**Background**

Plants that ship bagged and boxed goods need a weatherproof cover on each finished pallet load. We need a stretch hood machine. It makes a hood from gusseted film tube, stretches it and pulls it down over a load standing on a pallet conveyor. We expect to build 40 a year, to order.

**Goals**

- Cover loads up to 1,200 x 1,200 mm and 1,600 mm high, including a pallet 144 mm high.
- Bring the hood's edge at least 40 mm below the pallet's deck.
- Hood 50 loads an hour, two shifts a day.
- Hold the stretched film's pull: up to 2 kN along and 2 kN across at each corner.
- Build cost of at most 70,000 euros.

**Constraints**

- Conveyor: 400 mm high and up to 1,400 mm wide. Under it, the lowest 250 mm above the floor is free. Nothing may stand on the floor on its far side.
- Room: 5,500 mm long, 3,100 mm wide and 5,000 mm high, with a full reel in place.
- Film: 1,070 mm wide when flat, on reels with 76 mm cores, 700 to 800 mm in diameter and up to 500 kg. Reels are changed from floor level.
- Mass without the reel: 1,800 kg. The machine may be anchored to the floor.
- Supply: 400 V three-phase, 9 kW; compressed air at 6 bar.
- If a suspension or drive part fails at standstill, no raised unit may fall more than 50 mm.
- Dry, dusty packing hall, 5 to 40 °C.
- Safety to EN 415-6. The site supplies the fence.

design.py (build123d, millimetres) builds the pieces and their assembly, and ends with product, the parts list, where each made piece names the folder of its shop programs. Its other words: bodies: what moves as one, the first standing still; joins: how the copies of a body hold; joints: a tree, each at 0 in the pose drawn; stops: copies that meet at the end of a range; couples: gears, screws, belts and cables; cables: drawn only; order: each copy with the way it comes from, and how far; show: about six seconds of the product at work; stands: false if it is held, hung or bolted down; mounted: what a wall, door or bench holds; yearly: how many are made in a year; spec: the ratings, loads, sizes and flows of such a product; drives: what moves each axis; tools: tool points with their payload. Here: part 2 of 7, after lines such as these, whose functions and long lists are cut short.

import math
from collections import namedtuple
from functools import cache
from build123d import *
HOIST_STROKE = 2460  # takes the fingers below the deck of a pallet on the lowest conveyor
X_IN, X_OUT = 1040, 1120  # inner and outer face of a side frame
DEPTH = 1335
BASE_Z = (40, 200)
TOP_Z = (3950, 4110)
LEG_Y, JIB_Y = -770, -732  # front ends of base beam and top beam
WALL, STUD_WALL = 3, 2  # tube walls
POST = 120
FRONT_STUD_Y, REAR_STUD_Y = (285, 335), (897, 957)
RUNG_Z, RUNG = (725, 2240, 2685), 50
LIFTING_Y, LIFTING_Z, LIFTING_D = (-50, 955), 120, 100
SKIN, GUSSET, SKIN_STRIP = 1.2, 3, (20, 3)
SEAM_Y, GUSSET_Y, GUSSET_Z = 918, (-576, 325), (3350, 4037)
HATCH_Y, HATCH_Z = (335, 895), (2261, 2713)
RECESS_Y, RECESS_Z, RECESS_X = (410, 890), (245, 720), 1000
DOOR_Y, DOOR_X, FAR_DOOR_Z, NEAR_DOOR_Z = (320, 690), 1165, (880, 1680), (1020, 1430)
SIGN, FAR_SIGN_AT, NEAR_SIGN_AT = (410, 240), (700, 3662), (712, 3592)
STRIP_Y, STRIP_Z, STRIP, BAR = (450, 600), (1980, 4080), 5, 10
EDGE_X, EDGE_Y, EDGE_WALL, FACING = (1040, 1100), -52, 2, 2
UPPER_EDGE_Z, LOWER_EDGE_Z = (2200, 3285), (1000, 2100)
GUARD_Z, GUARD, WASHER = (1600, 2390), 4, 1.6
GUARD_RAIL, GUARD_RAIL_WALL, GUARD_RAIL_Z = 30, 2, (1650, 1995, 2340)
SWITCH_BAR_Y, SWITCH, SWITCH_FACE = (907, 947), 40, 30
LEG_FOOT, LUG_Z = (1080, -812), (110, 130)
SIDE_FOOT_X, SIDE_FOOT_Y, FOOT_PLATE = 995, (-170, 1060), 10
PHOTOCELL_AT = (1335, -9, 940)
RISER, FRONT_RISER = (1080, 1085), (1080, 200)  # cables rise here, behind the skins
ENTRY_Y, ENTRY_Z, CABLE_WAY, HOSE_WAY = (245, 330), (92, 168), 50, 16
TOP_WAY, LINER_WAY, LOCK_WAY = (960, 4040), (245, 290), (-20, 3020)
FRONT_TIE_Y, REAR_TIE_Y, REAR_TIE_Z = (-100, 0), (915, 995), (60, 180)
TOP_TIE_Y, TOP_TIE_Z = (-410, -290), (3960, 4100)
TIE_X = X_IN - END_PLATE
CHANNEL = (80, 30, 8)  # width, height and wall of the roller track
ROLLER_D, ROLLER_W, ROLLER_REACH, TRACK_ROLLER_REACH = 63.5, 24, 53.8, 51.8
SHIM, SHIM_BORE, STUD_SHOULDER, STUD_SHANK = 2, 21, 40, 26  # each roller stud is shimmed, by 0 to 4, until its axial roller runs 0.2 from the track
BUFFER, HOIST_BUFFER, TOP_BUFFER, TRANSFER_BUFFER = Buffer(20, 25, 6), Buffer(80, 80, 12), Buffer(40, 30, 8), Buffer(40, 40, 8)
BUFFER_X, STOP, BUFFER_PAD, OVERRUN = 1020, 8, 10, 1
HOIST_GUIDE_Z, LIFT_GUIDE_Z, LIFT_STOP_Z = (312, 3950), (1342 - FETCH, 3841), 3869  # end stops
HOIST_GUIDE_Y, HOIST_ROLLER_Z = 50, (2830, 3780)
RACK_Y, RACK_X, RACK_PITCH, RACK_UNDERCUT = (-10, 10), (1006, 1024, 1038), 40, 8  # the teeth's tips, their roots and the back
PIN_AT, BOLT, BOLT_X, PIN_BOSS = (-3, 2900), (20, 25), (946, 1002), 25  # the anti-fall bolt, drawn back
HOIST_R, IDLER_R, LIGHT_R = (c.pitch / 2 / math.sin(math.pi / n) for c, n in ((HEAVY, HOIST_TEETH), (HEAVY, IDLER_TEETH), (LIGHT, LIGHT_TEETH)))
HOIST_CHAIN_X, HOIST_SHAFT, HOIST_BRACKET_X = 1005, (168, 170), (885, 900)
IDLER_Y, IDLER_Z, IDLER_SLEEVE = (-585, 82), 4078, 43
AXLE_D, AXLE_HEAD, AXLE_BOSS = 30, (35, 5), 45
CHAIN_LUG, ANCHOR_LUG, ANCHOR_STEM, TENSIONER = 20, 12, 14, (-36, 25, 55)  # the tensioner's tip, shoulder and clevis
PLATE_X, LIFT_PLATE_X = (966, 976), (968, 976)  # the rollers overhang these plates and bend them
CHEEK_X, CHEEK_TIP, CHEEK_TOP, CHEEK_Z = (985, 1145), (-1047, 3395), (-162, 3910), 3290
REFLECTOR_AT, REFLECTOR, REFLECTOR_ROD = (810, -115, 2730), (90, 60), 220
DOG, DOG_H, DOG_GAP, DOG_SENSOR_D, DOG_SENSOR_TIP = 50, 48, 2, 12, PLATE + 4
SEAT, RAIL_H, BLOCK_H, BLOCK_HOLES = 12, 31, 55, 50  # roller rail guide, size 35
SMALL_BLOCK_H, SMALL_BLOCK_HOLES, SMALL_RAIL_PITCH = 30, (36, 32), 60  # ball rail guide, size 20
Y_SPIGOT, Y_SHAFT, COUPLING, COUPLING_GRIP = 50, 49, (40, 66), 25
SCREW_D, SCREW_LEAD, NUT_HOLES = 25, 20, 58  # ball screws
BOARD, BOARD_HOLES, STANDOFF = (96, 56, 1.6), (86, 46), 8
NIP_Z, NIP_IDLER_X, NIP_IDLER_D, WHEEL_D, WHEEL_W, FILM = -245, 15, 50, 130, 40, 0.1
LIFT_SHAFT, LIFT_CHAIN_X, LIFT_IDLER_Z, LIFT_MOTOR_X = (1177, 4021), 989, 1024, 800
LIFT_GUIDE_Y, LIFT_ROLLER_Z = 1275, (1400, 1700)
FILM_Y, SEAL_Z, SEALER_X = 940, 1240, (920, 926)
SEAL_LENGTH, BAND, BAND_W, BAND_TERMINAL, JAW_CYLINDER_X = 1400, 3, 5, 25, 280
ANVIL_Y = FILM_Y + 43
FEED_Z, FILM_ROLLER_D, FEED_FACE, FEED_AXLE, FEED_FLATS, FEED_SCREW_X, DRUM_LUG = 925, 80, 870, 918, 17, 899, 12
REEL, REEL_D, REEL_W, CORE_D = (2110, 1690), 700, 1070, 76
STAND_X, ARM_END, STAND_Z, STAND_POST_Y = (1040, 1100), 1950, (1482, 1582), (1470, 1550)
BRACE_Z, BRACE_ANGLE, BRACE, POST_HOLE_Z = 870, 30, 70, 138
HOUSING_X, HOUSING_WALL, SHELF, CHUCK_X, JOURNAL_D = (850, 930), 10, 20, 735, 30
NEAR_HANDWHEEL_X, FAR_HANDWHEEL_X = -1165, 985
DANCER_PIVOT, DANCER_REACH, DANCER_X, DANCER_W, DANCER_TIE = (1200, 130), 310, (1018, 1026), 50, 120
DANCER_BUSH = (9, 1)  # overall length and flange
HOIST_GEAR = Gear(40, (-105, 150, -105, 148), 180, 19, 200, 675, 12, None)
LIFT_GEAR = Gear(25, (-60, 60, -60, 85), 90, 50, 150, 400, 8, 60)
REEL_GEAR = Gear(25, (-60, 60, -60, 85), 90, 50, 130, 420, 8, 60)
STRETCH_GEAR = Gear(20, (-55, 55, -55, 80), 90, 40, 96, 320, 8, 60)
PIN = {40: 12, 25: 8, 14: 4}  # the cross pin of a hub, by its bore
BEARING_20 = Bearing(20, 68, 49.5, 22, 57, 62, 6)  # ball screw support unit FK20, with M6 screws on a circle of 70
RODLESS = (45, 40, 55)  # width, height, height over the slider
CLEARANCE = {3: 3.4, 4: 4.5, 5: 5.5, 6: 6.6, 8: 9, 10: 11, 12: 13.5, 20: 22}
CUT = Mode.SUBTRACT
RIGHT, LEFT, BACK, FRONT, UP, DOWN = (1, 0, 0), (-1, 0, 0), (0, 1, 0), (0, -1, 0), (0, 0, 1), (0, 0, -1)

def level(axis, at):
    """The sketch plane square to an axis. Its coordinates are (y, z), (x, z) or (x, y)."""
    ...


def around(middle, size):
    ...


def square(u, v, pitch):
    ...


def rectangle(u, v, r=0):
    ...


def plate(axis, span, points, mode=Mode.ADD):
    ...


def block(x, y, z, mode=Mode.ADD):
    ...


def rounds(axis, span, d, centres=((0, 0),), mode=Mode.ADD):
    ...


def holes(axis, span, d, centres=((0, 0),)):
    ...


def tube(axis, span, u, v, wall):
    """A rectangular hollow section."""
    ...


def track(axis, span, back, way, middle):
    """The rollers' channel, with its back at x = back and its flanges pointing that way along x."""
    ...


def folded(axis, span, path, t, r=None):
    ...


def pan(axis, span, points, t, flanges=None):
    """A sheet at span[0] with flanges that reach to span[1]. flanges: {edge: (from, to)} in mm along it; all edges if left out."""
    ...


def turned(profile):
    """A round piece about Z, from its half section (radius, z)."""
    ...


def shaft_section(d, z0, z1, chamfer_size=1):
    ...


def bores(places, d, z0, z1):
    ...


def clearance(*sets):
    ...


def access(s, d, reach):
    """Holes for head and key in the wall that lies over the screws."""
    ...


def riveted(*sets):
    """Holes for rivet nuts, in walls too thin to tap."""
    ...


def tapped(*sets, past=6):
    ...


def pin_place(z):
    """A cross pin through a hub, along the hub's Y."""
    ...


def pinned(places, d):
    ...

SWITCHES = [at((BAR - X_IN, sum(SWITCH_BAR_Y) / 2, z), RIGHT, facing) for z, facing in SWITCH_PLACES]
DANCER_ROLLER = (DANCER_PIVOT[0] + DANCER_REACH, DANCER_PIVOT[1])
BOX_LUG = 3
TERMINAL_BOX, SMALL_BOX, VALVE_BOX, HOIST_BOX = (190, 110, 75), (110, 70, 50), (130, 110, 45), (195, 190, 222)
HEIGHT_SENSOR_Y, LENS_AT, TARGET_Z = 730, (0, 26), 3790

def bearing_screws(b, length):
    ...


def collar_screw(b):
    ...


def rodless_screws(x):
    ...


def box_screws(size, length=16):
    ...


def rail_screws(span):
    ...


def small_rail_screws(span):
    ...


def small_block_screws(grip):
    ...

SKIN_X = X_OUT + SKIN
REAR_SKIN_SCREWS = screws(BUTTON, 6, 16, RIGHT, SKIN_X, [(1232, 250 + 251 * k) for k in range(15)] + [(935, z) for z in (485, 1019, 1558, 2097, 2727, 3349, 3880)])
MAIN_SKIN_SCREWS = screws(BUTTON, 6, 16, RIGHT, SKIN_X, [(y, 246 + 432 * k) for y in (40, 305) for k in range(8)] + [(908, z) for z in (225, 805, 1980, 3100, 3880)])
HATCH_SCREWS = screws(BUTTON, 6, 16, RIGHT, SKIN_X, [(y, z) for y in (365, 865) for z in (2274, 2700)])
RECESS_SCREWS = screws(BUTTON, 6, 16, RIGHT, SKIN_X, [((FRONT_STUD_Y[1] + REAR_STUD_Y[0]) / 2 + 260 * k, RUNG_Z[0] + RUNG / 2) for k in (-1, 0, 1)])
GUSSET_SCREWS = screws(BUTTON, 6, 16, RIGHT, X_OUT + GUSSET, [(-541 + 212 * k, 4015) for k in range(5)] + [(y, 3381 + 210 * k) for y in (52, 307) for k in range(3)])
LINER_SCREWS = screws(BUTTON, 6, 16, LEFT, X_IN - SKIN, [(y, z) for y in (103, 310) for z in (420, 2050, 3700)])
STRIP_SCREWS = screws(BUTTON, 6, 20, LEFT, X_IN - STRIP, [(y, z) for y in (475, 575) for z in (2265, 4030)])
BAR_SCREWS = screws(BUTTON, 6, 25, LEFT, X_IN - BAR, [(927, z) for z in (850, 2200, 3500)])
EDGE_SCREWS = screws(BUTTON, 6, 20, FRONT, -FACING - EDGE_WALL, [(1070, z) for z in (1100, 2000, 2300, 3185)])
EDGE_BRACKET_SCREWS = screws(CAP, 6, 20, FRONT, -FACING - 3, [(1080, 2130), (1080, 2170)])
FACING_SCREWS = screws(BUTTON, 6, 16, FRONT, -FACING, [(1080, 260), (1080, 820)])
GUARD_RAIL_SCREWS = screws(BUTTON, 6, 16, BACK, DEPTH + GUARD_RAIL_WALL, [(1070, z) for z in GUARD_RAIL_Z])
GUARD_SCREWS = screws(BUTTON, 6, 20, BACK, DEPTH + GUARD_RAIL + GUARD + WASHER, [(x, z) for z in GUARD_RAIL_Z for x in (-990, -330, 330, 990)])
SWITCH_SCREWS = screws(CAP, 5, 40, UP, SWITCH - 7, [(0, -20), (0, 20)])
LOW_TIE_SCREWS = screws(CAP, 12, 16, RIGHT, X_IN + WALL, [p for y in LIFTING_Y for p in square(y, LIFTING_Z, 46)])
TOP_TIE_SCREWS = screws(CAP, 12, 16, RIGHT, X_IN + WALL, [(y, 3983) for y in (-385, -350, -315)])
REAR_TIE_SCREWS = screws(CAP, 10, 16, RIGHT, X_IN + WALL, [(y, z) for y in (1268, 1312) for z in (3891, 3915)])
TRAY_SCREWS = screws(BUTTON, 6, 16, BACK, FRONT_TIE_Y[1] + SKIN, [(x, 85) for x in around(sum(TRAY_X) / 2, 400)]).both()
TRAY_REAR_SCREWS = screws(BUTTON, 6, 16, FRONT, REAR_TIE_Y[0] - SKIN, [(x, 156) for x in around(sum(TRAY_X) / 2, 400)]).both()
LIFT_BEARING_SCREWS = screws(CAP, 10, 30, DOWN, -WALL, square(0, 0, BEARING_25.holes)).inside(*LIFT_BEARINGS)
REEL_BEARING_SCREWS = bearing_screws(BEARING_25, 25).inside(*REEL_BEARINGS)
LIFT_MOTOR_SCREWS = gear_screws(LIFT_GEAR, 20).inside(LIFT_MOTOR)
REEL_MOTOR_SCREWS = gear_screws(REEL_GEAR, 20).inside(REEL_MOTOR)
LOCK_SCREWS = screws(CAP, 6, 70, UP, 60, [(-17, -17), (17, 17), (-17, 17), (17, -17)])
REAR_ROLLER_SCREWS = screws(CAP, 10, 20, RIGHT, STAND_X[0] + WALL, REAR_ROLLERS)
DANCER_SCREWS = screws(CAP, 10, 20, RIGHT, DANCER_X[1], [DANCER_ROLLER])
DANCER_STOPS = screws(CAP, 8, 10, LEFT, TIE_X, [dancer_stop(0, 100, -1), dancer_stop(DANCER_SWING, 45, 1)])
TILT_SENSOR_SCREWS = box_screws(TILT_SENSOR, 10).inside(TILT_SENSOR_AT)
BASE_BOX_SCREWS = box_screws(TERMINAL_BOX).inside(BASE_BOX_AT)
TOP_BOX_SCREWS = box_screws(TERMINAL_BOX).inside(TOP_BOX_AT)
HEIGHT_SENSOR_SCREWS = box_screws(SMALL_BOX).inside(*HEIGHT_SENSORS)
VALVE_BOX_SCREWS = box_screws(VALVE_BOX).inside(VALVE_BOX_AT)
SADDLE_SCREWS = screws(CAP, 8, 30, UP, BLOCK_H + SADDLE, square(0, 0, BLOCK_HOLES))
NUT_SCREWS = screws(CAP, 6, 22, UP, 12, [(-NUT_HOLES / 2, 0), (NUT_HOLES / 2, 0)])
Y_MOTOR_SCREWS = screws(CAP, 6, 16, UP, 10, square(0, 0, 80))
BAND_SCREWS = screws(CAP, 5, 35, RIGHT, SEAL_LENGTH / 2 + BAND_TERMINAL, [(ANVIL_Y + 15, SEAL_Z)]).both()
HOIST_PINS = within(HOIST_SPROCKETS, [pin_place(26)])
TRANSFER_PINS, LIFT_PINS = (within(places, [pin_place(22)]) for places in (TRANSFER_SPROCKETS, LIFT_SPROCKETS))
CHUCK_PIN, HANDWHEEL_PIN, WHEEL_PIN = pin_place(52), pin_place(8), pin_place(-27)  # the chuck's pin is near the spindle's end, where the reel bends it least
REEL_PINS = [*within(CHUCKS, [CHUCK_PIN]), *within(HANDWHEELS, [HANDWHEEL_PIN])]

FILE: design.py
def make_gear_output(g):
    """A hollow shaft with a shrink disc, whose six screws squeeze it on plain shafting"""
    face = g.width / 2 + 4
    with BuildPart() as p:
        rounds("z", (2 - g.width / 2, face), g.bore + 16)
        rounds("z", (face, face + 16), 2 * g.bore + 10)
        with BuildSketch(Plane.XY.offset(face + 16)):
            with PolarLocations(0.75 * g.bore + 3, 6):
                RegularPolygon(4, 6, major_radius=False)
        extrude(amount=4)
        holes("z", (-g.width, g.width + 20), g.bore)
    return p.part


def make_servo_case():
    """A servo motor with brake and encoder on a planetary gearhead. The flange lies on Z = 0."""
    with BuildPart() as p:
        plate("z", (0, 10), rectangle((-50, 50), (-50, 50), 8))
        rounds("z", (10, 90), 80)
        plate("z", (90, 240), rectangle((-43, 43), (-43, 43), 30))
        rounds("z", (240, 275), 70)
        block((40, 62), (-25, 25), (190, 225))  # power and feedback sockets
        rounds("z", (-5, 0), Y_SPIGOT - 0.05)
        holes("z", (-5, 30), STRETCH_GEAR.bore + 0.1)
        clearance(Y_MOTOR_SCREWS)
    return p.part


def make_servo_output():
    with BuildPart() as p:
        turned(shaft_section(STRETCH_GEAR.bore, -Y_SHAFT, 29.9))
    return p.part


def make_coupling():
    """Two clamping hubs with an elastic spider between their jaws, which takes 0.2 of offset and 1 degree of tilt"""
    d, length = COUPLING
    with BuildPart() as p:
        rounds("z", (-length, 0), d - 3)
        for hub in ((-length, COUPLING_GRIP - length), (-COUPLING_GRIP, 0)):
            rounds("z", hub, d)
            block((-1, 1), (0, d), hub, CUT)
            holes("x", (6, d), 9, [(14.5, sum(hub) / 2)])  # the seat of the screw across the slit
        holes("z", (-length, 0), STRETCH_GEAR.bore)
    return p.part


def make_bearing_housing(b):
    with BuildPart() as p:
        plate("z", (0, b.flange), rectangle(around(0, b.side), around(0, b.side), (b.side - b.holes) / 2))
        rounds("z", (0, b.height - 10), b.boss)
        holes("z", (0, b.height), b.bore + 14.1)
        clearance(bearing_screws(b, b.flange))
    return p.part


def make_bearing_ring(b):
    """The inner ring, with the collar for its set screw."""
    with BuildPart() as p:
        rounds("z", (2, b.height), b.bore + 14)
        rounds("z", (b.height - 9.9, b.height), b.bore + 22)
        holes("z", (0, b.height), b.bore)
        tapped(collar_screw(b), past=2)
        bores(collar_screw(b).places, 6, 0, 2)
    return p.part


def teeth(chain, count):
    r = chain.pitch / 2 / math.sin(math.pi / count)
    with BuildSketch() as sketch:
        Circle(r + 0.3 * chain.roller)
        with PolarLocations(r, count):
            Circle(0.55 * chain.roller, mode=CUT)
    extrude(Plane.XY.offset(-chain.tooth / 2) * sketch.sketch, chain.tooth)
    rounds("z", (-8, 8), 2 * r - 1.42 * chain.roller)


def make_sprocket(chain, count, g, pin_z):
    with BuildPart() as p:
        teeth(chain, count)
        rounds("z", (0, pin_z + 14), g.bore + 25)
        holes("z", (-10, 50), g.bore)
        pinned([pin_place(pin_z)], PIN[g.bore])
    return p.part


def make_idler_wheel(chain, count, seat=30):
    with BuildPart() as p:
        teeth(chain, count)
        holes("z", (-10, 10), seat + 0.1)
    return p.part


def make_idler_sleeve(bore, length, seat=30):
    """The inner ring of an idler's bearing, drawn out as its spacer."""
    r = seat / 2
    with BuildPart() as p:
        turned([(bore / 2, -10), (r + 2, -10), (r + 2, -8.1), (r, -8.1), (r, 8.1), (r + 2, 8.1), (r + 2, length), (bore / 2, length)])
    return p.part


def make_lift_chain():
    """The side plates and the back of an endless chain, between which the teeth run."""
    span = LIFT_SHAFT[1] - LIFT_IDLER_Z
    with BuildPart() as p:
        for outer, half, mode in ((7.5, 8, Mode.ADD), (4, 4.2, CUT), (-6, 8, CUT)):
            with BuildSketch(Plane.YZ):
                SlotCenterToCenter(span, 2 * (LIGHT_R + outer), rotation=90)
            extrude(amount=half, both=True, mode=mode)
    return p.part


def make_roller_stud(reach=ROLLER_REACH):
    """The stud of a combined roller, with the axial roller at its nose, whose taper leads it into a track."""
    ring, shoulder = reach - ROLLER_W, STUD_SHOULDER / 2
    with BuildPart() as p:
        turned([(0, -STUD_SHANK), (10, -STUD_SHANK), (10, 0), (shoulder, 0), (shoulder, ring - 0.1), (17.5, ring - 0.1), (17.5, reach - 3), (9.5, reach), (0, reach)])
    return p.part


def make_roller_ring(reach=ROLLER_REACH):
    with BuildPart() as p:
        rounds("z", (reach - ROLLER_W, reach - 2), ROLLER_D)
        chamfer(p.edges().filter_by(GeomType.CIRCLE), 2)
        holes("z", (0, reach), 35.1)
    return p.part


def make_roller_shim():
    """A pack of rings under a stud's shoulder, which takes up the scatter in the weldments' widths."""
    with BuildPart() as p:
        rounds("z", (-SHIM, 0), STUD_SHOULDER)
        holes("z", (-SHIM, 0), SHIM_BORE)
    return p.part


RAIL_SIDE, SMALL_RAIL_SIDE = [(17, 0), (17, 9), (13, 13), (13, 17), (17, 21), (17, RAIL_H)], [(10, 0), (10, 6), (8, 8), (8, 10), (10, 12), (10, 17.5)]


def rail_section(side, play=0):
    half = [(y + play, z + play * (z == side[-1][1])) for y, z in side]
    return half + [(-y, z) for y, z in half[::-1]]


def make_rail(span):
    with BuildPart() as p:
        plate("x", span, rail_section(RAIL_SIDE))
        clearance(rail_screws(span))
        bores(rail_screws(span).places, 14, 0, 12)
    return p.part


def make_rail_block():
    with BuildPart() as p:
        block((-41, 41), (-35, 35), (7.5, BLOCK_H))
        block((-62, 62), (-34, 34), (8, BLOCK_H - 4))  # end caps with wipers
        plate("x", (-62, 62), rail_section(RAIL_SIDE, 0.05), CUT)
        tapped(SADDLE_SCREWS, past=3)
    return p.part


def make_small_rail(span):
    with BuildPart() as p:
        plate("x", span, rail_section(SMALL_RAIL_SIDE))
        clearance(small_rail_screws(span))
        bores(small_rail_screws(span).places, 9.5, 0, 9)
    return p.part


def make_small_block():
    with BuildPart() as p:
        block(around(0, 50.5), (-22, 22), (4.6, SMALL_BLOCK_H))
        block(around(0, 77.5), (-21, 21), (5, SMALL_BLOCK_H - 1))  # end caps with wipers
        plate("x", (-40, 40), rail_section(SMALL_RAIL_SIDE, 0.05), CUT)
        tapped(small_block_screws(0), past=2)
    return p.part


def make_ball_screw(thread, idle_end, driven_end, g):
    """Right hand on one half and left hand on the other, along Z, with its ends machined."""
    with BuildPart() as p:
        rounds("z", thread, SCREW_D)
        rounds("z", (idle_end, 0), BEARING_20.bore)
        rounds("z", (0, driven_end), g.bore)
    return p.part


def make_ball_nut():
    """Only the two flange holes that the fork reaches are drawn"""
    with BuildPart() as p:
        rounds("z", (0, 12), 74)
        rounds("z", (0, 72), 42)
        holes("z", (0, 72), SCREW_D + 0.1)
        clearance(NUT_SCREWS)
    return p.part


def make_guided_body(c):
    """An air cylinder with a square body. It lies on Z = 0 and pushes along X."""
    with BuildPart() as p:
        plate("x", (-c.length, 0), rectangle(around(0, c.width), (0, c.height), 3))
        holes("x", (-c.stroke - c.gap - 3, 0), 12.1, c.rods)
        holes("z", (0, c.height), CLEARANCE[c.thread], c.bolts)
    return p.part


def make_guided_yoke(c, d):
    with BuildPart() as p:
        plate("x", (c.gap, c.gap + c.yoke), rectangle(around(0, c.width - 2), (1, c.height - 1), 3))
        rounds("x", (-c.stroke - 4, c.gap), 12, c.rods)
        holes("x", (c.gap, c.gap + c.yoke), d, c.taps)
    return p.part


def make_rodless_barrel(x):
    """A rodless air cylinder along X, lying on Z = 0, with its slider at X = 0."""
    width, height, _ = RODLESS
    with BuildPart() as p:
        plate("x", x, rectangle(around(0, width - 2), (0, height), 3))
        for end in ((x[0], x[0] + 30), (x[1] - 30, x[1])):
            block(end, around(0, width), (0, height))
        clearance(rodless_screws(x))
    return p.part


def make_rodless_slider():
    width, height, top = RODLESS
    with BuildPart() as p:
        block((-45, 45), (-30, 30), (height - 10, top))
        block((-45, 45), around(0, width - 1.9), (0, height + 0.05), CUT)
        holes("z", (top - 12, top), 6, [(0, -20), (0, 20)])
    return p.part


def make_lock_cylinder():
    """A spring pushes the anti-fall bolt into the rack; air draws it back."""
    with BuildPart() as p:
        plate("z", (0, 60), rectangle((-25, 25), (-25, 25), 5))
        holes("z", (0, 40), 12.1)
        clearance(LOCK_SCREWS)
    return p.part


BOLT_HEEL = PLATE_X[0] - PIN_BOSS - BOLT_X[0]


def make_lock_pin():
    """The cylinder's rod, with M10 at its end."""
    with BuildPart() as p:
        rounds("z", (BOLT_HEEL, 39), 12)
        rounds("z", (BOLT_HEEL - 14, BOLT_HEEL), 10)
    return p.part


def make_film_roller_axle(half):
    with BuildPart() as p:
        rounds("z", (-half, half), 20)
        for end in ((-half, 25 - half), (half - 25, half)):
            holes("z", end, 10)
    return p.part


def make_feed_axle(d):
    """The axle of the drum or the nip roller, with two flats and a cross hole at each end."""
    with BuildPart() as p:
        rounds("z", around(0, 2 * FEED_AXLE), 20)
        for way in (-1, 1):
            for side in (-1, 1):
                block(sorted((side * FEED_FLATS / 2, side * 10)), (-10, 10), sorted((way * (FEED_FACE + 4), way * FEED_AXLE)), CUT)
        holes("x", (-10, 10), d, [(0, -FEED_SCREW_X), (0, FEED_SCREW_X)])
    return p.part


def make_film_roller_shell(end):
    with BuildPart() as p:
        r = FILM_ROLLER_D / 2
        turned([(10.05, -end), (r, -end), (r, end), (10.05, end), (10.05, end - 20), (r - 2.5, end - 20), (r - 2.5, 20 - end), (10.05, 20 - end)])
    return p.part


def make_pivot_screw():
    """A shoulder screw; Z = 0 is the outer face of the dancer's arm."""
    shoulder = DANCER_X[1] - TIE_X
    with BuildPart() as p:
        turned([(0, shoulder - 10), (5, shoulder - 10), (5, shoulder), (6, shoulder), (6, shoulder + 12), (9, shoulder + 12), (9, shoulder + 20), (0, shoulder + 20)])
        with BuildSketch(Plane.XY.offset(shoulder + 20)):
            RegularPolygon(3, 6, major_radius=False)
        extrude(amount=-5, mode=CUT)
    return p.part


def make_dancer_bush():
    """Its flange runs 1 from the bracket, which takes up the scatter in the ties' lengths"""
    length, flange = DANCER_BUSH
    with BuildPart() as p:
        turned([(6.03, -flange), (10, -flange), (10, 0), (7.01, 0), (7.01, length - flange), (6.03, length - flange)])
    return p.part


CHUCK_D, CHUCK_HEAD, CHUCK_DEPTH, CHUCK_SEAT, CHUCK_FLARE, CHUCK_PLAY = 100, 62, 40, JOURNAL_D + 0.2, 9, 0.5


def make_mandrel():
    """An air shaft, whose bladder presses into a core of 76, with square journals."""
    with BuildPart() as p:
        plate("x", around(0, 2 * (CHUCK_X + CHUCK_DEPTH) - CHUCK_PLAY), rectangle(around(0, JOURNAL_D), around(0, JOURNAL_D)))
        chamfer(p.faces().filter_by(Axis.X).edges(), 3)
        rounds("x", around(0, 2 * CHUCK_X - 20), CORE_D)
    return p.part


def make_chuck():
    """A safety chuck for a square journal of 30. Its seat opens toward +X, with flared sides."""
    half, rim = CHUCK_SEAT / 2, CHUCK_D / 2
    with BuildPart() as p:
        turned([(0, 0), (rim - 1, 0), (rim, 1), (rim, CHUCK_HEAD), (27.5, CHUCK_HEAD), (27.5, 77), (26.5, 78), (0, 78)])
        block((-JOURNAL_D / 2, half), (-half, half), (0, CHUCK_DEPTH), CUT)
        plate("z", (0, CHUCK_HEAD), [(half, -half), (rim, -half - CHUCK_FLARE), (rim, half + CHUCK_FLARE), (half, half)], CUT)
        holes("z", (CHUCK_DEPTH, 78), REEL_GEAR.bore)
        bores([CHUCK_PIN], PIN[REEL_GEAR.bore], -rim, rim)
    return p.part


def make_chuck_ring():
    """Its spring slides it shut as soon as it is let go, and its tongue locks the journal in. Pushed back, the tongue's ramp leads the journal down"""
    half, rim = CHUCK_SEAT / 2, CHUCK_D / 2
    with BuildPart() as p:
        turned([(rim, 14), (rim + 15, 14, 4), (rim + 15, 26, 4), (rim, 26)])
        plate("y", (-half, half), [(half, 2), (rim, 14), (rim + 2, 14), (rim + 2, 22), (half, 22)])
    return p.part


def make_film_reel():
    with BuildPart() as p:
        rounds("x", around(0, REEL_W), REEL_D)
        holes("x", around(0, REEL_W), CORE_D)
    return p.part


def make_handwheel_hub():
    with BuildPart() as p:
        turned([(REEL_GEAR.bore / 2, 0), (22.5, 0), (22.5, 16), (19, 16), (19, 42), (22.5, 42), (22.5, 45), (REEL_GEAR.bore / 2, 45)])
        pinned([HANDWHEEL_PIN], PIN[REEL_GEAR.bore])
    return p.part


def make_handwheel():
    """A safety handwheel: it stands still on its hub while the reel is driven, and turns the reel for threading only while a hand presses it in."""
    crank = [(-72, 0)]
    with BuildPart() as p:
        turned([(19.05, 16.1), (25, 16.1), (25, 41.9), (19.05, 41.9)])
        turned([(63, 29, 3), (81, 29, 3), (81, 47, 3), (63, 47, 3)])
        with Locations((0, 0, 38)):
            with PolarLocations(45, 3, 60):
                Box(46, 14, 7)
        rounds("z", (47, 54), 10, crank)
        rounds("z", (54, 110), 20, crank)
        fillet(p.edges().group_by(Axis.Z)[-1], 6)
    return p.part


def make_box(size):
    """A closed box with two lugs and the seam of its lid. Its back lies on Z = 0."""
    w, h, depth = size
    with BuildPart() as p:
        plate("z", (0, depth - 11), rectangle(around(0, w), around(0, h), 4))
        plate("z", (0, depth), rectangle(around(0, w - 3), around(0, h - 3), 3))
        plate("z", (depth - 10, depth), rectangle(around(0, w), around(0, h), 4))
        plate("z", (0, BOX_LUG), rectangle(around(0, w + 46), (-14, 14), 5))
        clearance(box_screws(size))
    return p.part


def make_height_sensor():
    """A laser distance sensor in a box; its lens looks along +Y."""
    with BuildPart() as p:
        add(make_box(SMALL_BOX))
        rounds("y", (0, SMALL_BOX[1] / 2 + 8), 20, [LENS_AT])
    return p.part


def make_photocell():
    """A sensor in its holder, which clamps on the end of a rod of 14 that comes from +Z."""
    with BuildPart() as p:
        plate("z", (-30, 20), rectangle((-16, 16), (-16, 16), 4))
        plate("z", (-30, -12), rectangle((0, 62), (-14, 14), 3))
        rounds("x", (62, 66), 14, [(0, -21)])
        holes("z", (0, 20), 14)
    return p.part


def make_reflector():
    """It faces the nose, and clamps anywhere on a rod of 14."""
    with BuildPart() as p:
        plate("y", (-22, -12), rectangle(around(0, REFLECTOR[0]), around(0, REFLECTOR[1]), 6))
        plate("z", around(0, 30), rectangle((-16, 16), (-14, 12), 3))
        holes("z", around(0, 30), 14)
    return p.part


def make_pallet_sensor():
    """A laser photocell in a shield, which clamps on the end of a rod of 14 that comes from -X."""
    with BuildPart() as p:
        plate("x", (-20, 20), rectangle((-14, 14), (-14, 14), 4))
        plate("z", (12, 125), rectangle((-5, 35), (-36, 36), 4))
        rounds("y", (-40, -36), 22, [(15, 95)])
        holes("x", (-20, 10), 14)
    return p.part


def make_limit_switch():
    """A cube proximity switch, which senses toward +X."""
    with BuildPart() as p:
        plate("z", (0, SWITCH), rectangle(around(0, SWITCH), (-30, 30), 3))
        holes("x", (SWITCH / 2 - 0.5, SWITCH / 2), SWITCH_FACE, [(0, SWITCH / 2)])
        clearance(SWITCH_SCREWS)
        bores(SWITCH_SCREWS.places, 9.5, 0, 7)
    return p.part


def make_sensor_nut():
    with BuildPart() as p:
        with BuildSketch():
            RegularPolygon(8.5, 6, major_radius=False)
            Circle(6, mode=CUT)
        extrude(amount=4)
    return p.part


def make_dog_sensor():
    """A barrel of M12 x 1, with its outer nut drawn on."""
    with BuildPart() as p:
        add(make_sensor_nut())
        rounds("z", (-DOG_SENSOR_TIP, 38), DOG_SENSOR_D)
    return p.part


def make_axle_washer():
    with BuildPart() as p:
        rounds("z", (0, 3), 37)
        holes("z", (0, 3), 21)
    return p.part


def make_foot_stem(length):
    with BuildPart() as p:
        rounds("z", (-length, 0), 20)
    return p.part


def make_buffer(b=BUFFER):
    """An end stop; the controller's limits stop each axis before it"""
    with BuildPart() as p:
        turned([(0, -10), (b.thread / 2, -10), (b.thread / 2, 0), (b.d / 2, 0), (b.d / 2, b.height, 3), (0, b.height)])
    return p.part

def make_chain_anchor():
    """A clevis for the chain's end link on a threaded stem, which points to -Z."""
    with BuildPart() as p:
        rounds("z", (-ANCHOR_STEM, 0), 12)
        plate("z", (0, 40), rectangle((-11, 11), (-11, 11), 3))
    return p.part


def make_chain_tensioner():
    """A clevis on a long stem, which two nuts set and lock in its lug."""
    tip, shoulder, clevis = TENSIONER
    with BuildPart() as p:
        rounds("z", (tip, shoulder), 12)
        plate("z", (shoulder, clevis), rectangle((-11, 11), (-11, 11), 3))
    return p.part


def make_heater_band():
    """An impulse band in PTFE tape on an insulating underlay, with a sprung terminal in a block at each end. 1500 W on 5 x 1400 is 21 W to the square centimetre."""
    with BuildPart() as p:
        block(around(0, SEAL_LENGTH), (ANVIL_Y + 0.5, ANVIL_Y + BAND), around(SEAL_Z, 16))
        block(around(0, SEAL_LENGTH), (ANVIL_Y, ANVIL_Y + BAND), around(SEAL_Z, BAND_W))
        for way in (-1, 1):
            block((way * SEAL_LENGTH / 2, way * (SEAL_LENGTH / 2 + BAND_TERMINAL)), (ANVIL_Y, ANVIL_Y + 25), around(SEAL_Z, 36))
        clearance(BAND_SCREWS)
    return p.part


def make_seal_strip():
    with BuildPart() as p:
        block(around(0, SEAL_LENGTH - 20), (0, 6), (-8, 8))
    return p.part


def make_tyre():
    with BuildPart() as p:
        rounds("z", around(0, WHEEL_W), WHEEL_D)
        fillet(p.edges().filter_by(GeomType.CIRCLE), 5)
        holes("z", around(0, WHEEL_W), 98.1)
    return p.part


@cache
def make_rivet_nut(d):
    """Flush with the wall, before it is set; its bulge is left out"""
    with BuildPart() as p:
        turned([(d / 2 + 0.2, 0), (d / 2 + 1.5, 0), (d / 2 + 1.5, -d - 7.5), (d / 2 + 1, -d - 8), (d / 2, -d - 8), (d / 2, -5), (d / 2 + 0.2, -5)])
    return p.part


def make_washer():
    with BuildPart() as p:
        rounds("z", (0, WASHER), 18)
        holes("z", (0, WASHER), 6.4)
    return p.part


def make_earth_stud():
    """With its ring terminal and nut drawn on."""
    with BuildPart() as p:
        rounds("z", (0, 4), 14)
        rounds("z", (0, 16), 6)
        with BuildSketch(Plane.XY.offset(4)):
            RegularPolygon(5, 6, major_radius=False)
        extrude(amount=5)
    return p.part


def make_grommet(d):
    """For a round hole of d. The flange lies on Z = 0."""
    with BuildPart() as p:
        turned([(d / 2 - 2, -6), (d / 2 - 0.5, -6), (d / 2, -5), (d / 2, 0), (d / 2 + 3, 0), (d / 2 + 3, 2), (d / 2 - 2, 2)])
    return p.part


def make_cable_entry():
    """A rubber frame that lines the cable way of the base beam."""
    (y0, y1), (z0, z1) = ENTRY_Y, ENTRY_Z
    with BuildPart() as p:
        plate("x", (X_IN, X_IN + 6), rectangle(ENTRY_Y, ENTRY_Z, 10))
        plate("x", (X_IN - 3, X_IN), rectangle((y0 - 5, y1 + 5), (z0 - 5, z1 + 5), 15))
        plate("x", (X_IN - 3, X_IN + 6), rectangle((y0 + 2, y1 - 2), (z0 + 2, z1 - 2), 8), CUT)
    return p.part


def make_standoff():
    with BuildPart() as p:
        rounds("z", (0, STANDOFF), 4.2)
        holes("z", (0, STANDOFF), 3)
    return p.part


# ================================================================ side frames
SIDE_X, POST_Z = (X_IN, X_OUT), (BASE_Z[1], TOP_Z[0])


def make_base_channel():
    with BuildPart() as p:
        folded("y", (LEG_Y, DEPTH), [(X_IN + WALL, BASE_Z[0]), (X_OUT, BASE_Z[0]), (X_OUT, BASE_Z[1]), (X_IN + WALL, BASE_Z[1])], WALL)
        holes("x", (X_OUT - WALL, X_OUT), LIFTING_D, [(y, LIFTING_Z) for y in LIFTING_Y])
    return p.part


def make_far_base_channel():
    with BuildPart() as p:
        add(make_base_channel())
        riveted(BASE_BOX_SCREWS)
        plate("x", (X_OUT - WALL, X_OUT), rectangle((150, 324), (95, 170), 6), CUT)  # cable ways
        holes("z", (BASE_Z[1] - WALL, BASE_Z[1]), CABLE_WAY, [RISER, FRONT_RISER])
    return p.part


def make_base_web():
    with BuildPart() as p:
        plate("x", (X_IN, X_IN + WALL), rectangle((LEG_Y, DEPTH), BASE_Z))
        clearance(LOW_TIE_SCREWS)
        plate("x", (X_IN, X_IN + WALL), rectangle(ENTRY_Y, ENTRY_Z, 10), CUT)  # cable way
    return p.part


def make_base_cap():
    with BuildPart() as p:
        plate("y", (DEPTH, DEPTH + 6), rectangle(SIDE_X, BASE_Z, 6))
    return p.part


def make_leg_plate():
    (x0, x1), (z0, z1), c = (X_IN - 5, X_OUT + 5), (BASE_Z[0] - 5, BASE_Z[1] + 5), 22
    with BuildPart() as p:
        plate("y", (LEG_Y - 10, LEG_Y), [(x0 + c, z0), (x1 - c, z0), (x1, z0 + c), (x1, z1 - c), (x1 - c, z1), (x0 + c, z1), (x0, z1 - c), (x0, z0 + c)])
    return p.part


def make_leg_lug():
    (x0, x1), tip = around(LEG_FOOT[0], 60), LEG_FOOT[1] - 30
    with BuildPart() as p:
        plate("z", LUG_Z, [(x0, LEG_Y - 10), (x0, tip, 15), (x1, tip, 15), (x1, LEG_Y - 10)])
        holes("z", LUG_Z, CLEARANCE[20], [LEG_FOOT])
    return p.part


def make_foot_bracket():
    """It lies between two nuts on the foot's stem, which level the machine."""
    with BuildPart() as p:
        plate("z", (BASE_Z[0], BASE_Z[0] + 20), [(X_IN, -52), (X_IN, 52), (X_IN - 85, 52, 10), (X_IN - 85, -52, 10)])
        holes("z", BASE_Z, CLEARANCE[20], [(SIDE_FOOT_X, 0)])
    return p.part


def make_foot_rib():
    with BuildPart() as p:
        plate("y", (-48, -40), [(X_IN, BASE_Z[0] + 20), (X_IN, BASE_Z[1] - 5), (X_IN - 12, BASE_Z[1] - 5), (X_IN - 75, BASE_Z[0] + 32), (X_IN - 75, BASE_Z[0] + 20)])
    return p.part


def make_foot_pad():
    with BuildPart() as p:
        plate("z", (0, FOOT_PLATE), rectangle((-60, 60), (-60, 60), 20))
        holes("z", (0, FOOT_PLATE), 20)
        holes("z", (0, FOOT_PLATE), 14, [(-36, -36), (36, 36)])
    return p.part


def make_floor_plate():
    with BuildPart() as p:
        plate("z", (0, FOOT_PLATE), rectangle((-110, 205), (-65, 65), 40))
        holes("z", (0, FOOT_PLATE), 20)
        holes("z", (0, FOOT_PLATE), 18, [(-75, 0), (170, 0)])  # for M16 anchors
    return p.part


def make_front_post():
    with BuildPart() as p:
        tube("z", POST_Z, SIDE_X, (0, POST), WALL)
        riveted(MAIN_SKIN_SCREWS, GUSSET_SCREWS, LINER_SCREWS, EDGE_SCREWS, EDGE_BRACKET_SCREWS, FACING_SCREWS, VALVE_BOX_SCREWS)
    return p.part


def make_rear_post():
    with BuildPart() as p:
        tube("z", POST_Z, SIDE_X, (DEPTH - POST, DEPTH), WALL)
        riveted(REAR_SKIN_SCREWS, GUARD_RAIL_SCREWS)
        clearance(REAR_TIE_SCREWS)
        bores(REAR_TIE_SCREWS.places, 20, 40, X_OUT - X_IN)  # for the key
    return p.part


def make_front_stud():
    with BuildPart() as p:
        tube("z", POST_Z, SIDE_X, FRONT_STUD_Y, STUD_WALL)
        riveted(MAIN_SKIN_SCREWS, GUSSET_SCREWS, LINER_SCREWS)
    return p.part


def make_rear_stud():
    with BuildPart() as p:
        tube("z", POST_Z, SIDE_X, REAR_STUD_Y, STUD_WALL)
        riveted(MAIN_SKIN_SCREWS, REAR_SKIN_SCREWS, BAR_SCREWS)
    return p.part


def make_rung(z=RUNG_Z[0]):
    with BuildPart() as p:
        tube("y", (FRONT_STUD_Y[1], REAR_STUD_Y[0]), SIDE_X, (z, z + RUNG), STUD_WALL)
        riveted(RECESS_SCREWS, HATCH_SCREWS, STRIP_SCREWS)
    return p.part


def make_middle_rung():
    return make_rung(RUNG_Z[1])


def make_upper_rung():
    return make_rung(RUNG_Z[2])


def make_top_beam():
    with BuildPart() as p:
        tube("y", (JIB_Y, DEPTH), SIDE_X, TOP_Z, WALL)
        holes("x", SIDE_X, AXLE_BOSS, [(y, IDLER_Z) for y in IDLER_Y])
        clearance(TOP_TIE_SCREWS, LIFT_BEARING_SCREWS)
        bores(TOP_TIE_SCREWS.places, 22, 40, X_OUT - X_IN)  # for the key
        bores(LIFT_BEARING_SCREWS.places, 25, 40, X_OUT - X_IN)
        riveted(GUSSET_SCREWS, STRIP_SCREWS, HEIGHT_SENSOR_SCREWS)
        holes("x", (X_IN, X_IN + WALL), CABLE_WAY, [TOP_WAY])  # cable ways
        holes("z", (TOP_Z[0], TOP_Z[0] + WALL), CABLE_WAY, [RISER])
    return p.part


def make_far_top_beam():
    with BuildPart() as p:
        add(make_top_beam())
        riveted(TOP_BOX_SCREWS)
    return p.part


def make_top_cap():
    with BuildPart() as p:
        plate("y", (0, 3), rectangle(SIDE_X, TOP_Z, 2 * WALL))
    return p.part


def make_hoist_guide():
    with BuildPart() as p:
        track("z", HOIST_GUIDE_Z, X_IN, -1, HOIST_GUIDE_Y)
    return p.part


def make_lift_guide():
    with BuildPart() as p:
        track("z", LIFT_GUIDE_Z, X_IN, -1, LIFT_GUIDE_Y)
    return p.part


def make_safety_rack():
    """A ratchet: the sprung bolt rides over it on the way up, and a falling one lands on an undercut tooth within one pitch"""
    (tip, root, back), count = RACK_X, math.ceil(HOIST_STROKE / RACK_PITCH) + 1
    top, dip = PIN_AT[1] - BOLT[1] / 2 - 0.5, (root - tip) * math.tan(math.radians(RACK_UNDERCUT))
    gullet = [(tip, 0), (root, -dip), (root, 8), (tip, RACK_PITCH - 6)]
    with BuildPart() as p:
        plate("y", RACK_Y, rectangle((tip, back), (top - count * RACK_PITCH, top + RACK_PITCH + 10)))
        with BuildSketch(level("y", RACK_Y[0])):
            with Locations(*[(0, top - k * RACK_PITCH) for k in range(count)]):
                Polygon(*gullet, align=None)
        extrude(amount=RACK_Y[1] - RACK_Y[0], dir=BACK, mode=CUT)
    return p.part


def make_stop_plate():
    """It carries a rubber buffer at its origin"""
    with BuildPart() as p:
        plate("z", (-STOP, 0), [(X_IN - BUFFER_X, -30), (X_IN - BUFFER_X, 30), (-12, 30, 6), (-12, -30, 6)])
        holes("z", (-STOP, 0), 6)
    return p.part


def make_idler_plate():
    """The idler is pushed down its slot to tension the lift chain"""
    with BuildPart() as p:
        plate("x", (X_IN - 8, X_IN), rectangle((LIFT_SHAFT[0] - 30, DEPTH - 40), around(LIFT_IDLER_Z, 90), 8))
        with BuildSketch(level("x", X_IN - 8)):
            with Locations((LIFT_SHAFT[0], LIFT_IDLER_Z)):
                SlotCenterToCenter(26, CLEARANCE[12], rotation=90)
        extrude(amount=8, mode=CUT)
    return p.part


AXLE_SHANK, AXLE_THREAD, AXLE_RELIEF = (-9, X_OUT - HOIST_CHAIN_X), 18, (16.4, 4)


def make_axle_boss():
    """It is welded through both walls of the top beam"""
    with BuildPart() as p:
        rounds("z", (X_IN - HOIST_CHAIN_X, AXLE_SHANK[1]), AXLE_BOSS)
        holes("z", AXLE_SHANK, AXLE_D)
    return p.part


def make_idler_axle():
    """Its nut draws the idler's sleeve against the boss, and the full shank carries the chain's pull."""
    (z0, z1), r, (head, height) = AXLE_SHANK, AXLE_D / 2 - 0.05, AXLE_HEAD
    tip, neck, relief = z0 - AXLE_THREAD, AXLE_RELIEF[0] / 2, z0 - AXLE_RELIEF[1]
    with BuildPart() as p:
        turned([(0, tip), (8.5, tip), (10, tip + 1.5), (10, relief), (neck, relief), (neck, z0), (r - 1, z0), (r, z0 + 1), (r, z1),
                (head / 2, z1), (head / 2, z1 + height - 1), (head / 2 - 1, z1 + height), (0, z1 + height)])
    return p.part


def make_dancer_bracket():
    (y, z), (low, high) = DANCER_PIVOT, BASE_Z
    with BuildPart() as p:
        plate("x", (TIE_X, X_IN), [(y - 35, low + 25, 10), (y + 120, low + 25, 10), (y + 120, z), (y + 25, high + 4, 6), (y - 35, high + 4, 6)])
        holes("x", (TIE_X, X_IN), 10, [DANCER_PIVOT])
        tapped(DANCER_STOPS)
    return p.part


def make_dancer_arm():
    """The dancer's weight keeps about 50 N in the film, and its angle sets the reel's speed"""
    with BuildPart() as p:
        with BuildSketch(level("x", DANCER_X[0])):
            SlotCenterPoint((DANCER_PIVOT[0] + DANCER_REACH / 2, DANCER_PIVOT[1]), DANCER_ROLLER, DANCER_W)
        extrude(amount=DANCER_X[1] - DANCER_X[0])
        holes("x", DANCER_X, 14, [DANCER_PIVOT])
        clearance(DANCER_SCREWS)
        tapped(TILT_SENSOR_SCREWS)
    return p.part


def make_dancer_tie():
    with BuildPart() as p:
        tube("x", around(0, 2 * DANCER_X[0]), around(DANCER_PIVOT[0] + DANCER_TIE, 40), around(DANCER_PIVOT[1], 40), 2)
    return p.part


# ================================================================ reel brackets
def make_reel_arm():
    with BuildPart() as p:
        tube("y", (DEPTH, ARM_END), STAND_X, STAND_Z, WALL)
        clearance(REAR_ROLLER_SCREWS)
        access(REAR_ROLLER_SCREWS, 18, 60)
    return p.part


def make_reel_arm_cap():
    with BuildPart() as p:
        plate("y", (ARM_END, ARM_END + 3), rectangle(STAND_X, STAND_Z, 2 * WALL))
    return p.part


def make_reel_post():
    with BuildPart() as p:
        tube("z", (BASE_Z[0], STAND_Z[0]), STAND_X, STAND_POST_Y, WALL)
        clearance(REAR_ROLLER_SCREWS)
        access(REAR_ROLLER_SCREWS, 18, 60)
        holes("x", (STAND_X[1] - WALL, STAND_X[1]), 40, [(sum(STAND_POST_Y) / 2, POST_HOLE_Z)])
    return p.part


def make_reel_tie():
    with BuildPart() as p:
        tube("y", (DEPTH + 6, STAND_POST_Y[0]), STAND_X, (BASE_Z[0] + 5, BASE_Z[0] + 65), 3)
    return p.part


BRACE_AT = Pos(0, STAND_POST_Y[1], BRACE_Z) * Rot(X=-BRACE_ANGLE)
BRACE_LENGTH = (STAND_Z[0] - BRACE_Z) / math.cos(math.radians(BRACE_ANGLE))


def make_reel_brace():
    slope = math.tan(math.radians(BRACE_ANGLE))
    with BuildPart() as p:
        tube("z", (0, BRACE_LENGTH), (STAND_X[0] + 5, STAND_X[1] - 5), (-BRACE, 0), 3)
        plate("x", STAND_X, [(0, 0), (-BRACE, BRACE / slope), (-BRACE, BRACE_LENGTH - BRACE * slope), (0, BRACE_LENGTH)], Mode.INTERSECT)
    return p.part


def make_reel_stub():
    with BuildPart() as p:
        tube("x", (HOUSING_X[0] - 15, STAND_X[0]), (ARM_END - 60, ARM_END), STAND_Z, 4)
    return p.part


def make_reel_shelf():
    with BuildPart() as p:
        plate("z", (STAND_Z[1], STAND_Z[1] + SHELF), [(HOUSING_X[0] - 10, ARM_END - 55), (STAND_X[0] - 10, ARM_END - 55), (STAND_X[0] - 10, ARM_END), (HOUSING_X[1] + 10, REEL[0] - 60),
                                                   (HOUSING_X[1] + 10, REEL[0] + 80, 8), (HOUSING_X[0] - 10, REEL[0] + 80, 8)])
    return p.part


def make_spindle_housing():
    with BuildPart() as p:
        tube("z", (STAND_Z[1] + SHELF, REEL[1] + 60), HOUSING_X, around(REEL[0], 140), HOUSING_WALL)
        holes("x", HOUSING_X, 28, [REEL])
        tapped(REEL_BEARING_SCREWS)
    return p.part


def make_housing_cap():
    with BuildPart() as p:
        plate("z", (REEL[1] + 60, REEL[1] + 63), rectangle(HOUSING_X, around(REEL[0], 140), 2 * HOUSING_WALL))
    return p.part


def make_torque_plate():
    (y, z), x = REEL, (-STAND_X[1] - 10, -STAND_X[1])
    with BuildPart() as p:
        plate("x", x, [(ARM_END - 100, STAND_Z[0] + 12), (ARM_END - 10, STAND_Z[0] + 12), (y - 50, z - 50), (y + 55, z - 50, 12), (y + 55, z + 55, 12), (y - 55, z + 55, 12), (ARM_END - 100, STAND_Z[1] - 12)])
        holes("x", x, 44, [REEL])
        clearance(REEL_MOTOR_SCREWS)
    return p.part


def cross_shaft(x, centre, g, pins):
    """Ground shafting with a cross hole for each pinned hub."""
    with BuildPart() as p:
        rounds("x", x, g.bore, [centre])
        pinned(pins, PIN[g.bore])
    return p.part


def make_near_spindle():
    return cross_shaft((NEAR_HANDWHEEL_X - 42, -CHUCK_X - 41), REEL, REEL_GEAR, REEL_PINS)


def make_far_spindle():
    return cross_shaft((CHUCK_X + 41, FAR_HANDWHEEL_X + 42), REEL, REEL_GEAR, REEL_PINS)


# ================================================================ skins and covers of the columns
SKIN_SPAN = (X_OUT, SKIN_X)


def make_rear_skin():
    with BuildPart() as p:
        plate("x", SKIN_SPAN, rectangle((SEAM_Y + 2, DEPTH), (BASE_Z[1] + 22, TOP_Z[0] - 22)))
        clearance(REAR_SKIN_SCREWS)
    return p.part


def make_skin_strip():
    """The bright strip above and below a rear skin."""
    with BuildPart() as p:
        block((X_OUT, X_OUT + SKIN_STRIP[1]), (SEAM_Y + 2, DEPTH), around(0, SKIN_STRIP[0]))
    return p.part


def main_skin(door_z):
    with BuildPart() as p:
        plate("x", SKIN_SPAN, [(0, BASE_Z[1] + 2), (SEAM_Y, BASE_Z[1] + 2), (SEAM_Y, TOP_Z[0] - 2), (GUSSET_Y[1] + 2, TOP_Z[0] - 2), (GUSSET_Y[1] + 2, GUSSET_Z[0] - 2), (0, GUSSET_Z[0] - 2)])
        plate("x", SKIN_SPAN, rectangle(HATCH_Y, HATCH_Z, 3), CUT)
        plate("x", SKIN_SPAN, rectangle((RECESS_Y[0] + SKIN, RECESS_Y[1] - SKIN), (RECESS_Z[0] + SKIN, RECESS_Z[1] - SKIN), 3), CUT)
        plate("x", SKIN_SPAN, rectangle((DOOR_Y[0] + 20, DOOR_Y[1] - SKIN), (door_z[0] - 15, door_z[1] + 15), 3), CUT)  # leaves an air slit above and below the bulge
        clearance(MAIN_SKIN_SCREWS, RECESS_SCREWS)
    return p.part


def make_far_skin():
    with BuildPart() as p:
        add(main_skin(FAR_DOOR_Z))
        clearance(VALVE_BOX_SCREWS)
        plate("x", SKIN_SPAN, rectangle((122, 138), (1575, 1685), 5), CUT)  # for the hoses
    return p.part


def make_near_skin():
    return main_skin(NEAR_DOOR_Z)


def bulge(z):
    with BuildPart() as p:
        pan("x", (DOOR_X, SKIN_X), rectangle(DOOR_Y, z), SKIN)
    return p.part


def make_far_bulge():
    return bulge(FAR_DOOR_Z)


def make_near_bulge():
    return bulge(NEAR_DOOR_Z)


def make_recess():
    with BuildPart() as p:
        pan("x", (RECESS_X, X_OUT), rectangle(RECESS_Y, RECESS_Z), SKIN)
        holes("y", (RECESS_Y[1] - SKIN, RECESS_Y[1]), 45, [(X_OUT - 45, z) for z in (RECESS_Z[1] - 110, RECESS_Z[1] - 220)])
        holes("z", (RECESS_Z[0], RECESS_Z[0] + SKIN), 40, [(X_OUT - 45, y) for y in (RECESS_Y[0] + 90, RECESS_Y[1] - 90)])
    return p.part


def make_hatch():
    with BuildPart() as p:
        plate("x", SKIN_SPAN, rectangle((HATCH_Y[0] + 3, HATCH_Y[1] - 3), (HATCH_Z[0] + 3, HATCH_Z[1] - 3), 3))
        clearance(HATCH_SCREWS)
    return p.part


def make_gusset():
    with BuildPart() as p:
        plate("x", (X_OUT, X_OUT + GUSSET), [(GUSSET_Y[1], GUSSET_Z[0]), (GUSSET_Y[1], GUSSET_Z[1]), (GUSSET_Y[0], GUSSET_Z[1]), (GUSSET_Y[0], TOP_Z[0]), (0, GUSSET_Z[0])])
        clearance(GUSSET_SCREWS)
    return p.part


def make_name_plate():
    with BuildPart() as p:
        plate("x", (0, SKIN), rectangle(around(0, SIGN[0]), around(0, SIGN[1]), 3))
    return p.part


def make_column_liner():
    with BuildPart() as p:
        plate("x", (X_IN - SKIN, X_IN), rectangle((HOIST_GUIDE_Y + CHANNEL[0] / 2 + 4, FRONT_STUD_Y[1] - 5), (BASE_Z[1] + 5, TOP_Z[0] - 5)))
        holes("x", (X_IN - SKIN, X_IN), CABLE_WAY, [LINER_WAY])  # for the hoses
        clearance(LINER_SCREWS)
    return p.part


def make_cam_strip():
    """The bright strip inside each column."""
    with BuildPart() as p:
        plate("x", (X_IN - STRIP, X_IN), rectangle(STRIP_Y, STRIP_Z, 5))
        clearance(STRIP_SCREWS)
    return p.part


def make_switch_bar():
    """The near one carries the overtravel switches of hoist and film lift."""
    with BuildPart() as p:
        block((X_IN - BAR, X_IN), SWITCH_BAR_Y, (760, 3626))
        clearance(BAR_SCREWS)
        tapped(SWITCH_SCREWS.inside(*SWITCHES).both())
    return p.part


def make_post_facing():
    with BuildPart() as p:
        plate("y", (-FACING, 0), rectangle(SIDE_X, (BASE_Z[1] + 2, CHEEK_Z)))
        clearance(FACING_SCREWS, EDGE_SCREWS, EDGE_BRACKET_SCREWS)
    return p.part


def edge_guard(z):
    with BuildPart() as p:
        tube("z", z, EDGE_X, (EDGE_Y, -FACING), EDGE_WALL)
        clearance(EDGE_SCREWS)
        access(EDGE_SCREWS, 12, 50)
    return p.part


def make_upper_edge_guard():
    return edge_guard(UPPER_EDGE_Z)


def make_lower_edge_guard():
    return edge_guard(LOWER_EDGE_Z)


def make_edge_bracket():
    (z0, z1), front = (LOWER_EDGE_Z[1] + 3, UPPER_EDGE_Z[0] - 3), EDGE_Y - 8
    with BuildPart() as p:
        folded("x", (X_IN, X_OUT - 5), [(front, z0), (-FACING, z0), (-FACING, z1), (front, z1)], 3)
        clearance(EDGE_BRACKET_SCREWS)
    return p.part


ROD_D = 14


def make_photocell_rod():
    x, y, z = PHOTOCELL_AT
    with BuildPart() as p:
        rounds("x", (X_IN + 10, x + 10), ROD_D, [(y, z)])
    return p.part


def make_guard_rail():
    with BuildPart() as p:
        tube("x", around(0, 2 * STAND_X[1]), (DEPTH, DEPTH + GUARD_RAIL), around(GUARD_RAIL_Z[0], GUARD_RAIL), GUARD_RAIL_WALL)
        clearance(GUARD_RAIL_SCREWS.both())
        access(GUARD_RAIL_SCREWS.both(), 12, GUARD_RAIL)
        riveted(GUARD_SCREWS)
    return p.part


def make_rear_guard():
    """It lies on three rails. Its holes are oversize, so that it can grow with the heat."""
    with BuildPart() as p:
        plate("y", (DEPTH + GUARD_RAIL, DEPTH + GUARD_RAIL + GUARD), rectangle(around(0, 2 * STAND_X[1]), GUARD_Z, 10))
        bores(GUARD_SCREWS.places, 8, -GUARD_SCREWS.length, 0)
    return p.part


# ================================================================ ties, hoist drive and bag tray
def make_front_tie():
    with BuildPart() as p:
        tube("x", (-TIE_X, TIE_X), FRONT_TIE_Y, BASE_Z, 3)
        holes("y", (FRONT_TIE_Y[0], FRONT_TIE_Y[0] + 3), 45, [(-50, 130), (80, 130)])
        holes("y", (FRONT_TIE_Y[0], FRONT_TIE_Y[0] + 3), 25, [(-65, 80), (45, 80)])
        riveted(TRAY_SCREWS)
    return p.part


def make_rear_tie():
    with BuildPart() as p:
        tube("x", (-TIE_X, TIE_X), REAR_TIE_Y, REAR_TIE_Z, 3)
        riveted(TRAY_REAR_SCREWS)
    return p.part


def make_tie_plate():
    with BuildPart() as p:
        plate("x", (TIE_X, X_IN), rectangle(around(0, 100), BASE_Z, 6))
        holes("x", (TIE_X, X_IN), 12, square(0, LIFTING_Z, 46))
    return p.part


def make_top_tie():
    with BuildPart() as p:
        tube("x", (-TIE_X, TIE_X), TOP_TIE_Y, TOP_TIE_Z, 3)
        holes("y", (TOP_TIE_Y[0], TOP_TIE_Y[0] + 3), 12, [(0, TOP_TIE_Z[1] - 15), (75, TOP_TIE_Z[1] - 45)])
    return p.part


def make_top_tie_plate():
    with BuildPart() as p:
        plate("x", (TIE_X, X_IN), rectangle((TOP_TIE_Y[0] - 6, TOP_TIE_Y[1] + 6), (TOP_Z[0] + 4, TOP_Z[1] - 4), 6))
        tapped(TOP_TIE_SCREWS)
    return p.part


def make_top_tie_lip():
    with BuildPart() as p:
        plate("z", (TOP_TIE_Z[0] + 8, TOP_TIE_Z[0] + 11), rectangle(around(0, 1960), (TOP_TIE_Y[0] - 100, TOP_TIE_Y[0])))
    return p.part


def make_top_rear_tie():
    with BuildPart() as p:
        tube("x", around(0, 2 * X_IN - 20), (DEPTH - 80, DEPTH), TOP_Z, 3)
    return p.part


def make_top_rear_plate():
    with BuildPart() as p:
        plate("x", (X_IN - 10, X_IN), rectangle((DEPTH - 90, DEPTH), (LIFT_STOP_Z + STOP, TOP_Z[1]), 6))
        tapped(REAR_TIE_SCREWS)
    return p.part


def make_lift_motor_plate():
    x = (LIFT_MOTOR_X + LIFT_GEAR.width / 2, LIFT_MOTOR_X + LIFT_GEAR.width / 2 + 10)
    with BuildPart() as p:
        plate("x", x, [(DEPTH - 80, TOP_Z[0] + 8), (DEPTH - 80, TOP_Z[1] - 8), (LIFT_SHAFT[0] - 55, LIFT_SHAFT[1] + 55, 12), (LIFT_SHAFT[0] - 55, LIFT_SHAFT[1] - 55, 12)])
        holes("x", x, 44, [LIFT_SHAFT])
        clearance(LIFT_MOTOR_SCREWS)
    return p.part


def make_lift_shaft():
    return cross_shaft(around(0, 2 * X_IN - 4), LIFT_SHAFT, LIFT_GEAR, LIFT_PINS)


def make_hoist_shaft():
    return cross_shaft(around(0, 2 * HOIST_CHAIN_X + 16), HOIST_SHAFT, HOIST_GEAR, HOIST_PINS)
